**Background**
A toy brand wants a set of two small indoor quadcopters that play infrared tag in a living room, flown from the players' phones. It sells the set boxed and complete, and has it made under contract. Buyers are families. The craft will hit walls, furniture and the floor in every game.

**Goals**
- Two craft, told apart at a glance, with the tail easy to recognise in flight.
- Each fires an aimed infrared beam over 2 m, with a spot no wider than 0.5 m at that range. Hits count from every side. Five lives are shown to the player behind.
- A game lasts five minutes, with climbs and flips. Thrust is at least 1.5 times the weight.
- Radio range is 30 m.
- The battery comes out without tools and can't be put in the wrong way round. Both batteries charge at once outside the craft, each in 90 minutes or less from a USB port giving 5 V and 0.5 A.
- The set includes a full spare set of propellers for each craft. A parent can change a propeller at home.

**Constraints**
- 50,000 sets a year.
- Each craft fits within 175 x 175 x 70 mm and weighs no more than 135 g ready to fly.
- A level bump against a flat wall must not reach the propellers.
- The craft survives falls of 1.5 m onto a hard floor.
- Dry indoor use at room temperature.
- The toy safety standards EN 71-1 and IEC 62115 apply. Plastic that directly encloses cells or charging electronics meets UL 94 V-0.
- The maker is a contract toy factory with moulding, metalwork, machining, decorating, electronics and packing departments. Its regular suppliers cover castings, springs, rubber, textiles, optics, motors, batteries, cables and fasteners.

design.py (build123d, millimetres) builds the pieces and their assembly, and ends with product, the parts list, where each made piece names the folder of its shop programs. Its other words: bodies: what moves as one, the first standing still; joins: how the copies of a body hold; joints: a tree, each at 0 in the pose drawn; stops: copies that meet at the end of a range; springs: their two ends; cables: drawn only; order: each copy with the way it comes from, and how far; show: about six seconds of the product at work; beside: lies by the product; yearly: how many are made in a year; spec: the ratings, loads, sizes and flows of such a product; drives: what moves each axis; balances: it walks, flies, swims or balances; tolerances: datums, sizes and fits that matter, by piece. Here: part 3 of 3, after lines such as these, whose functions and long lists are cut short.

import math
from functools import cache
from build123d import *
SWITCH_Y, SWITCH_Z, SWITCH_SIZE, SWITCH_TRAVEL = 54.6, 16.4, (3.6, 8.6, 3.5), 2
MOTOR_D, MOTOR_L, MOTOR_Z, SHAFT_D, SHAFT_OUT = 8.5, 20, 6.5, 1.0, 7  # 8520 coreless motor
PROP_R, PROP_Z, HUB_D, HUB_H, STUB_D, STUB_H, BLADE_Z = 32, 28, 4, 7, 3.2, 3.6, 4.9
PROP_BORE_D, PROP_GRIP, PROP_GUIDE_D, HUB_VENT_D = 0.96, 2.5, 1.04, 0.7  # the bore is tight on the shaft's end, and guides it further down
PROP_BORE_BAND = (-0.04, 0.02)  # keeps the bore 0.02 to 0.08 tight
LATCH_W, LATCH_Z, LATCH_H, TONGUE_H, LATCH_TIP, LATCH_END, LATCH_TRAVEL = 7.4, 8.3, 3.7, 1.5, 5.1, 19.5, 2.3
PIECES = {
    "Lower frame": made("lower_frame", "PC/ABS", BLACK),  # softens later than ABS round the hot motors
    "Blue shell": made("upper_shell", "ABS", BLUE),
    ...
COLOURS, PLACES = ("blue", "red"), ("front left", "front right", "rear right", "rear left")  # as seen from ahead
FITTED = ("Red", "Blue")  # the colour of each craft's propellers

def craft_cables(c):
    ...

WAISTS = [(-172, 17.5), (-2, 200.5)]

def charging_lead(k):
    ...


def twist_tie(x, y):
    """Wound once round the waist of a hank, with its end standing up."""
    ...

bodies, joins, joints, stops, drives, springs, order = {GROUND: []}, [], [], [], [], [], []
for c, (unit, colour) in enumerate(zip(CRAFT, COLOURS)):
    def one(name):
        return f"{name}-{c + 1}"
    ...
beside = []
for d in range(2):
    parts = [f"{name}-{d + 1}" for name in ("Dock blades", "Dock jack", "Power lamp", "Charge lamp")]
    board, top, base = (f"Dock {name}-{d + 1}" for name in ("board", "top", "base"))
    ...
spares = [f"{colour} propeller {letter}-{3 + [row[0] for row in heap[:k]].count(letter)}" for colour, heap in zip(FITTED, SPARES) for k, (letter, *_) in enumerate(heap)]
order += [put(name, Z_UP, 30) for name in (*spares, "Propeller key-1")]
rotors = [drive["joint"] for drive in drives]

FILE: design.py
product = {
    "name": "Cheerson CX-60 Air Dominator battle quadcopter set",
    "yearly": 50000,
    "pieces": PIECES,
    "bodies": bodies,
    "joins": joins,
    "joints": joints,
    "stops": stops,
    "springs": springs,
    "drives": drives,
    "balances": True,
    "beside": [*beside, *spares, "Propeller key-1"],
    # Rails of each craft, at the budgeted 113 g; at 123 g a game draws 4.8 A, and a hover leaves 2.7 W of heat in each motor:
    #   7.4 V from the two cells (8.75 A), through their protector, its two transistors, a 7 A fuse and three blades (7 A): 3.2 to 4.2 A in flight, 7.3 A in short bursts.
    #   3.3 V, 0.2 A, from the regulator on the main board, which the slide switch feeds. With the switch off the gates are pulled down and all four motors stop.
    # Four motors: a CSD16327 transistor and a flyback diode each, 1.1 A at 70 % duty in a hover (2.3 W of heat) and 1.8 A at full throttle, through two 28 AWG wires and a PicoBlade plug.
    # Stall cut-off: the two motors of each side return through a 20 milliohm shunt on an analogue input. A jammed rotor adds 2.7 A, and the controller then stops all four.
    # Gyro, accelerometer and barometer: on the main board's I2C bus.
    # Infrared receiver: a timer input, through the three-way lead to the dome.
    # Infrared emitter (a transistor) and front lights (a port pin): through three wires in a five-way plug to the nose.
    # Five life lamps (a port pin each) and the switch: through the eight-way lead to the tail.
    # Wi-Fi module: the serial port, through the four-way lead.
    # Rail of each dock: 5 V 0.5 A from its USB lead, through a transistor that blocks a reversed plug, stepped up to 8.4 V 0.3 A by the charger, which also balances the cells.
    "cables": [*craft_cables(0), *craft_cables(1), charging_lead(0), charging_lead(1), *(twist_tie(*waist) for waist in WAISTS)],
    "order": order,
    "show": [
        {"move": {f"{colour} switch": SWITCH_TRAVEL for colour in COLOURS}, "seconds": 0.5},
        {"light": True, "seconds": 0.5},
        {"move": {name: 360 for name in rotors}, "seconds": 1.5},
        {"move": {name: 3600 for name in rotors}, "seconds": 3.5, "steady": True},
    ],
    "tolerances": {
        f"{colour} propeller {letter}": {"features": [{"at": [0, 0, MOTOR_Z + MOTOR_L + SHAFT_OUT - PROP_Z - PROP_GRIP / 2], "d": PROP_BORE_D, "size": list(PROP_BORE_BAND)}]}
        for colour in FITTED for letter in "AB"},
    "spec": {
        "grams": 2 * 123 + 2 * 24 + 2 * 7 + 8,  # each craft by its part estimates
        "volts": 7.4, "watts": 31, "run_hours": 0.083,  # a five minute game with climbs and flips, at the budgeted 113 g; a hover takes 24 W
        "work": [{"drive": "blue release", "by": "finger", "out": "blue release", "travel": LATCH_TRAVEL}],
    },
}
